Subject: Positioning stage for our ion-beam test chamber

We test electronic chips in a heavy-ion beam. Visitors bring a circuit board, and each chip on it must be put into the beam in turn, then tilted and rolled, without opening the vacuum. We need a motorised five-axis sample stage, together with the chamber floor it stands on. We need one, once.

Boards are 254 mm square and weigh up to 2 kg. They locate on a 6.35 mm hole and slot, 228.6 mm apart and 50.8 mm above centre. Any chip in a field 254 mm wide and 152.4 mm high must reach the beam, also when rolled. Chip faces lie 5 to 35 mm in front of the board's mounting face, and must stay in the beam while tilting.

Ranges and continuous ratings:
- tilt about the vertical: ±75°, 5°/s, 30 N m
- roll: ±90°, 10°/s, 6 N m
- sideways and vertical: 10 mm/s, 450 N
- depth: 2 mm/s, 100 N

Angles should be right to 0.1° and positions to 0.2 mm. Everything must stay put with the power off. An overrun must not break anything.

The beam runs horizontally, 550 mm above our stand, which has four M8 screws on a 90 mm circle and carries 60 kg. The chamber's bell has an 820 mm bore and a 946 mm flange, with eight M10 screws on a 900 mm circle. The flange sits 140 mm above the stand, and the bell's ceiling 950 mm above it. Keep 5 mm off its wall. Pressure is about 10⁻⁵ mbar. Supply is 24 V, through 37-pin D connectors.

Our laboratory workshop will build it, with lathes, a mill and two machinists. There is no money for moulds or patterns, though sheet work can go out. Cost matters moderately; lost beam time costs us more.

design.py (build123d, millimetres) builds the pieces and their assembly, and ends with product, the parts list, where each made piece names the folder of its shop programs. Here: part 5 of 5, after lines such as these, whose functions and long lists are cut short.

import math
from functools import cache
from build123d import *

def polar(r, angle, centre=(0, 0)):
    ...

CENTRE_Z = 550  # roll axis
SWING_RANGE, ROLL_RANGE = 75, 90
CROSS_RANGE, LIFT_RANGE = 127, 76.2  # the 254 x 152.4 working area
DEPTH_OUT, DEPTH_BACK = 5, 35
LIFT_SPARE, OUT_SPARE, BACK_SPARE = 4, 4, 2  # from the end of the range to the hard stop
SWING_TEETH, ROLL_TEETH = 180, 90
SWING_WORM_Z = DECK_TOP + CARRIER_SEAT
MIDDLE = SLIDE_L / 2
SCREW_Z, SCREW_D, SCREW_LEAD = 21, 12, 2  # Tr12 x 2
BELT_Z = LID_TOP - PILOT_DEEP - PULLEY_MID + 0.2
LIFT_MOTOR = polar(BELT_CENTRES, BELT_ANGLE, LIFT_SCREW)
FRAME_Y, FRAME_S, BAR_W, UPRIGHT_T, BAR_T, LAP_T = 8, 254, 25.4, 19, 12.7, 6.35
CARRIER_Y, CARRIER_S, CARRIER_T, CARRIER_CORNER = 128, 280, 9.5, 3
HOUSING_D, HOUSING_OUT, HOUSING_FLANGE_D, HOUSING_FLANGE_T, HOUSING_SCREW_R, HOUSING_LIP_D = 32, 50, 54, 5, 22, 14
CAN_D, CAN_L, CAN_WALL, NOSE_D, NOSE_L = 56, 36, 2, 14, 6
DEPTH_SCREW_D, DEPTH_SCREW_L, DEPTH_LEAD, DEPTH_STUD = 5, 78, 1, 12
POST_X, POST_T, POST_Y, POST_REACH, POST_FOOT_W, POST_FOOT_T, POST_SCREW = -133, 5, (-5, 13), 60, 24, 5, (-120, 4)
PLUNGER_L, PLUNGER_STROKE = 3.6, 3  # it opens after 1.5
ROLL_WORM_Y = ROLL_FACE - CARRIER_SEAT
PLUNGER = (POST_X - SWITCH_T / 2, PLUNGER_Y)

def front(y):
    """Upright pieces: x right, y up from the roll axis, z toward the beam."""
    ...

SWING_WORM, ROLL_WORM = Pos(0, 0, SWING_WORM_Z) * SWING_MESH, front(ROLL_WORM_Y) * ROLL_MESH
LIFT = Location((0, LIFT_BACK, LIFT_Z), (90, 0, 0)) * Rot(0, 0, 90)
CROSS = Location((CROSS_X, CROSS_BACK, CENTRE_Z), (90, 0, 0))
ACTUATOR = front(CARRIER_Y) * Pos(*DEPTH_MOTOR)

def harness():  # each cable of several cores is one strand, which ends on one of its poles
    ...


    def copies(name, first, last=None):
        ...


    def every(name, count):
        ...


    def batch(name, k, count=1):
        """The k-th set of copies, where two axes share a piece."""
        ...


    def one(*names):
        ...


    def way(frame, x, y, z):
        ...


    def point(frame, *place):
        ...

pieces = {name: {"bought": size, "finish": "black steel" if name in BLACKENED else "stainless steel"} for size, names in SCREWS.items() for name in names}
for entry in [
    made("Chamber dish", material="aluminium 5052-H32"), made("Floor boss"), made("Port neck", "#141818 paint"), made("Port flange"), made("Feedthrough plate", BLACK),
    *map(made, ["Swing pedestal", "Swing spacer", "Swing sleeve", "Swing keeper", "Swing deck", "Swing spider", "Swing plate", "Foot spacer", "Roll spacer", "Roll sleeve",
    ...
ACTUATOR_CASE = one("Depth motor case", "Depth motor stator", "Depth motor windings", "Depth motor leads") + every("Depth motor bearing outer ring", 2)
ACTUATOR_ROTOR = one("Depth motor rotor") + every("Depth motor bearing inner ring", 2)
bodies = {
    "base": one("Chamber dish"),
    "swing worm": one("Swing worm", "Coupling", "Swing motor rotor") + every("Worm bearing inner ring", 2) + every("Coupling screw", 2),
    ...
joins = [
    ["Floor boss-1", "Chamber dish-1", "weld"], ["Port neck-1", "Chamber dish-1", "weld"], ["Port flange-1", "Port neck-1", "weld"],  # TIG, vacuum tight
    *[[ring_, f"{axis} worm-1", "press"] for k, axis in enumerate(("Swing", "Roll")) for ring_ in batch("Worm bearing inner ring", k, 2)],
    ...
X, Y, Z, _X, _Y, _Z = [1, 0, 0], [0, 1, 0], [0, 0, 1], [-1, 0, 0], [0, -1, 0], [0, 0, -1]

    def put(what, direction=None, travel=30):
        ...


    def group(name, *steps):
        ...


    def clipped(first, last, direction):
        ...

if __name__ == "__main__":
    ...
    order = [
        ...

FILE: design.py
        group("carrier unit", put("Carrier plate-1"), put(every("Guide housing", 4), Y, 70), put(every("Housing screw", 12), Y), put(every("Ball bush", 4), _Y, 70), put(every("Circlip", 4), _Y),
              put("Plate adapter-1", Y), put(every("Adapter screw", 4), Y), put("Roll dog-1", Y), put("Magnet-2", Y), put("Reed switch-9", Y), put(batch("Reed screw", 8, 2), Y), *clipped(13, 14, Y),
              put(ACTUATOR_CASE + ACTUATOR_ROTOR + one("Depth screw"), _Y), put(every("Depth motor screw", 4), _Y, 50), put("Anchor nut-1", _Y),
              put("Stop plate-1", _Y), put(every("Stop plate screw", 3), _Y), put("Stop bush-1", _Y), put(every("Stop bush screw", 3), _Y),
              put("Switch post-1", _Y), put("Post screw-1", _Y, 80), put(one("Limit switch", "Switch plunger"), _X), put(every("Switch screw", 2), _X),
              put(every("Guide rod", 4), Y, 140), put(every("Rod collar", 4), Y), put(every("Collar screw", 4), Y)),
        put("@carrier unit", _Y, 60), put("Hub screw-1", X, 60), put("Hub screw-2", Z, 60), put("Hub screw-3", _Z, 140),
        group("board frame", put("Left upright-1"), put(copies("Lap dowel", 2, 3), Y), put(one("Top bar", "Bottom bar"), Y), put("Right upright-1", _Y), put(["Lap dowel-1", "Lap dowel-4"], Y),
              put(every("Locating pin", 2), _Y), put("Switch striker-1", Y), put(every("Striker screw", 2), Y), put("Stop rod-1", Y), put("Magnet-5", Y)),
        # the frame goes onto rods that their bushes have lined up; the depth screw is run back for it, and turned in last
        put("@board frame", _Y, 140), put(every("Corner screw", 4), _Y, 35),
        {"put": ["Spiral wrap-1"], "in_place": "wound"}, {"put": ["Cable tie-1"], "in_place": "tied"},
        put(every("Lead connector", 4), X), put(copies("Lead connector", 5, 6), Y), put("Lead connector-7", _X, 80),
    ]

    def hinge(name, parent, moves, at, axis, **more):
        return {"name": name, "type": "hinge", "on": parent, "moves": moves, "at": at, "axis": axis, **more}

    def slide(name, parent, moves, at, axis, low, high):
        return {"name": name, "type": "slide", "on": parent, "moves": moves, "at": at, "axis": axis, "range": [low, high]}

    def in_beam(chip, roll):
        """Cross and lift follow the roll, so that a chip off the board's middle stays in the beam."""
        x, y = polar(-math.hypot(*chip), math.degrees(math.atan2(chip[1], chip[0])) + roll)
        return {"roll": roll, "cross": round(x, 1), "lift": round(y, 1)}

    FIRST_CHIP, SECOND_CHIP = (-60, -40), (100, 60)
    product = {
        "name": "Five-axis sample positioning stage of a heavy-ion test chamber",
        "yearly": 1,  # built once, in a laboratory's machine shop
        "pieces": pieces,
        "bodies": bodies,
        "joins": joins,
        "joints": [
            hinge("swing", "base", "swing", [0, 0, SWING_WORM_Z], Z, range=[-SWING_RANGE, SWING_RANGE]),
            hinge("swing worm", "base", "swing worm", point(SWING_WORM, 0, 0, 0), way(SWING_WORM, 1, 0, 0)),
            slide("lift", "swing", "lift", point(LIFT, MIDDLE, 0, SCREW_Z), Z, -LIFT_RANGE, LIFT_RANGE),
            hinge("lift screw", "swing", "lift screw", point(LIFT, 0, 0, SCREW_Z), Z),
            hinge("lift motor", "swing", "lift motor", [*LIFT_MOTOR, BELT_Z], Z),
            slide("cross", "lift", "cross", point(CROSS, MIDDLE, 0, SCREW_Z), X, -CROSS_RANGE, CROSS_RANGE),
            hinge("cross screw", "lift", "cross screw", point(CROSS, 0, 0, SCREW_Z), X),
            hinge("roll", "cross", "carrier", [0, ROLL_WORM_Y, CENTRE_Z], _Y, range=[-ROLL_RANGE, ROLL_RANGE]),
            hinge("roll worm", "cross", "roll worm", point(ROLL_WORM, 0, 0, 0), way(ROLL_WORM, 1, 0, 0)),
            slide("depth", "carrier", "frame", [0, CARRIER_Y - HOUSING_OUT / 2, CENTRE_Z], Y, -DEPTH_OUT - OUT_SPARE, DEPTH_BACK + BACK_SPARE),  # from stop to stop
            hinge("depth rotor", "carrier", "depth rotor", point(ACTUATOR, 0, 0, CAN_L / 2), Y),
            slide("plunger", "carrier", "plunger", point(front(CARRIER_Y), *PLUNGER, POST_REACH), Y, 0, PLUNGER_STROKE),
        ],
        "stops": [{"joint": "depth", "at": -DEPTH_OUT - OUT_SPARE, "between": one("Rod collar", "Guide housing")},
                  {"joint": "depth", "at": DEPTH_BACK + BACK_SPARE, "between": one("Stop rod", "Stop bush")}],
        "followers": [{"joint": "plunger", "between": one("Switch plunger", "Switch striker"), "toward": -1}],
        "couples": [
            {"follows": "swing worm", "drive": "swing", "ratio": -SWING_TEETH, "between": one("Swing worm", "Swing wheel")},
            {"follows": "roll worm", "drive": "roll", "ratio": -ROLL_TEETH, "between": one("Roll worm", "Roll wheel")},
            {"follows": "lift screw", "drive": "lift", "ratio": -360 / SCREW_LEAD, "between": one("Lift screw", "Lift nut"), "unit": True},
            {"follows": "lift motor", "drive": "lift screw", "between": one("Screw pulley", "Motor pulley"), "belt": "Belt-1"},
            {"follows": "cross screw", "drive": "cross", "ratio": -360 / SCREW_LEAD, "between": one("Cross screw", "Cross nut"), "unit": True},
            {"follows": "depth rotor", "drive": "depth", "ratio": -360 / DEPTH_LEAD, "between": one("Depth motor rotor", "Depth screw"), "unit": True},
        ],
        # Greased, at a friction of 0.15, the worms pass 28% and the screws 27%; all of them lock themselves. The holding torque then gives 95 and 14.8 N m, and 1020 N.
        # Rated loads are under half of that.
        "drives": [
            {"joint": "swing", "by": one("Swing motor stator", "Swing motor rotor"), "rated": 30, "peak": 70, "speed": 5},
            {"joint": "lift", "by": ["Motor stator-1", "Motor rotor-1"], "rated": 450, "peak": 900, "speed": 10},
            {"joint": "cross", "by": ["Motor stator-2", "Motor rotor-2"], "rated": 450, "peak": 900, "speed": 10},
            {"joint": "roll", "by": one("Roll motor stator", "Roll motor rotor"), "rated": 6, "peak": 12, "speed": 10},
            {"joint": "depth", "by": one("Depth motor stator", "Depth motor rotor"), "rated": 100, "peak": 200, "speed": 2},
        ],
        "tools": [{"on": "Right upright-1", "at": [0, FRAME_Y, CENTRE_Z], "payload_kg": 2}],
        "carries": [{"on": every("Locating pin", 2), "newtons": 20}],
        # Supply: 24 V, fused at 10 A, for five chopper drivers, and 24 V, fused at 0.1 A, for the limit inputs, from the control cabinet, which lies outside the vacuum and is left out.
        # The cabinet's stop button opens the contactor in the drivers' supply and shuts the beam. With the chamber open the axes move only while a button is held.
        # Worms and screws hold, so there is no brake; no encoder, no fan. The drivers drop the current at rest, and the motors give their heat to their aluminium mounts.
        # Each axis is homed on one of its limit switches, always from the same side; the operator then teaches each chip's place with the chamber's laser spot.
        # Harness plug-1: swing motor (driver 1, 2.8 A), the swing's two reed switches (inputs 1, 2), and three grey trunks of four cores in the black wrap to the column's strip;
        #   from there the lift's reed switches (inputs 3, 4) and a 7-core link to the cross slide's strip, which feeds those of cross (5, 6) and roll (7, 8),
        #   and the depth's reed and limit switch (9, 10). Each switch has two cores, AWG 26; the second goes to a common return on the strip.
        # Harness plug-2: two white trunks (phases A and B) to the lift motor (driver 2, 2.8 A); the third earths the column, at a spot that is masked from the anodising.
        # Harness plug-3: cross motor (driver 3, 2.8 A), roll motor (driver 4, 2 A) and depth motor (driver 5, 1 A), and two spare leads.
        # Motor leads are 4 x AWG 20 in PTFE, each with an in-line connector.
        "cables": harness(),
        "order": order,
        "show": [
            {"move": in_beam(FIRST_CHIP, 0), "seconds": 0.9},
            {"move": {"depth": 30}, "seconds": 0.6},
            {"move": {"swing": 55}, "seconds": 1.1},
            *[{"move": in_beam(FIRST_CHIP, roll), "seconds": 0.4, "steady": True} for roll in (30, 60, 90)],
            {"move": {"swing": -45, **in_beam(SECOND_CHIP, 0)}, "seconds": 1.7},
            {"move": {"swing": 0, "cross": 0, "lift": 0, "depth": 0}, "seconds": 1.2},
        ],
        "stands": False,
        "mounted": ["Floor boss-1"],
        "part_of": "vacuum test chamber",  # its bell, which shuts on the dish's rim, and the users' signal ports are left out
        "spec": {"grams": 45000, "volts": 24},
    }
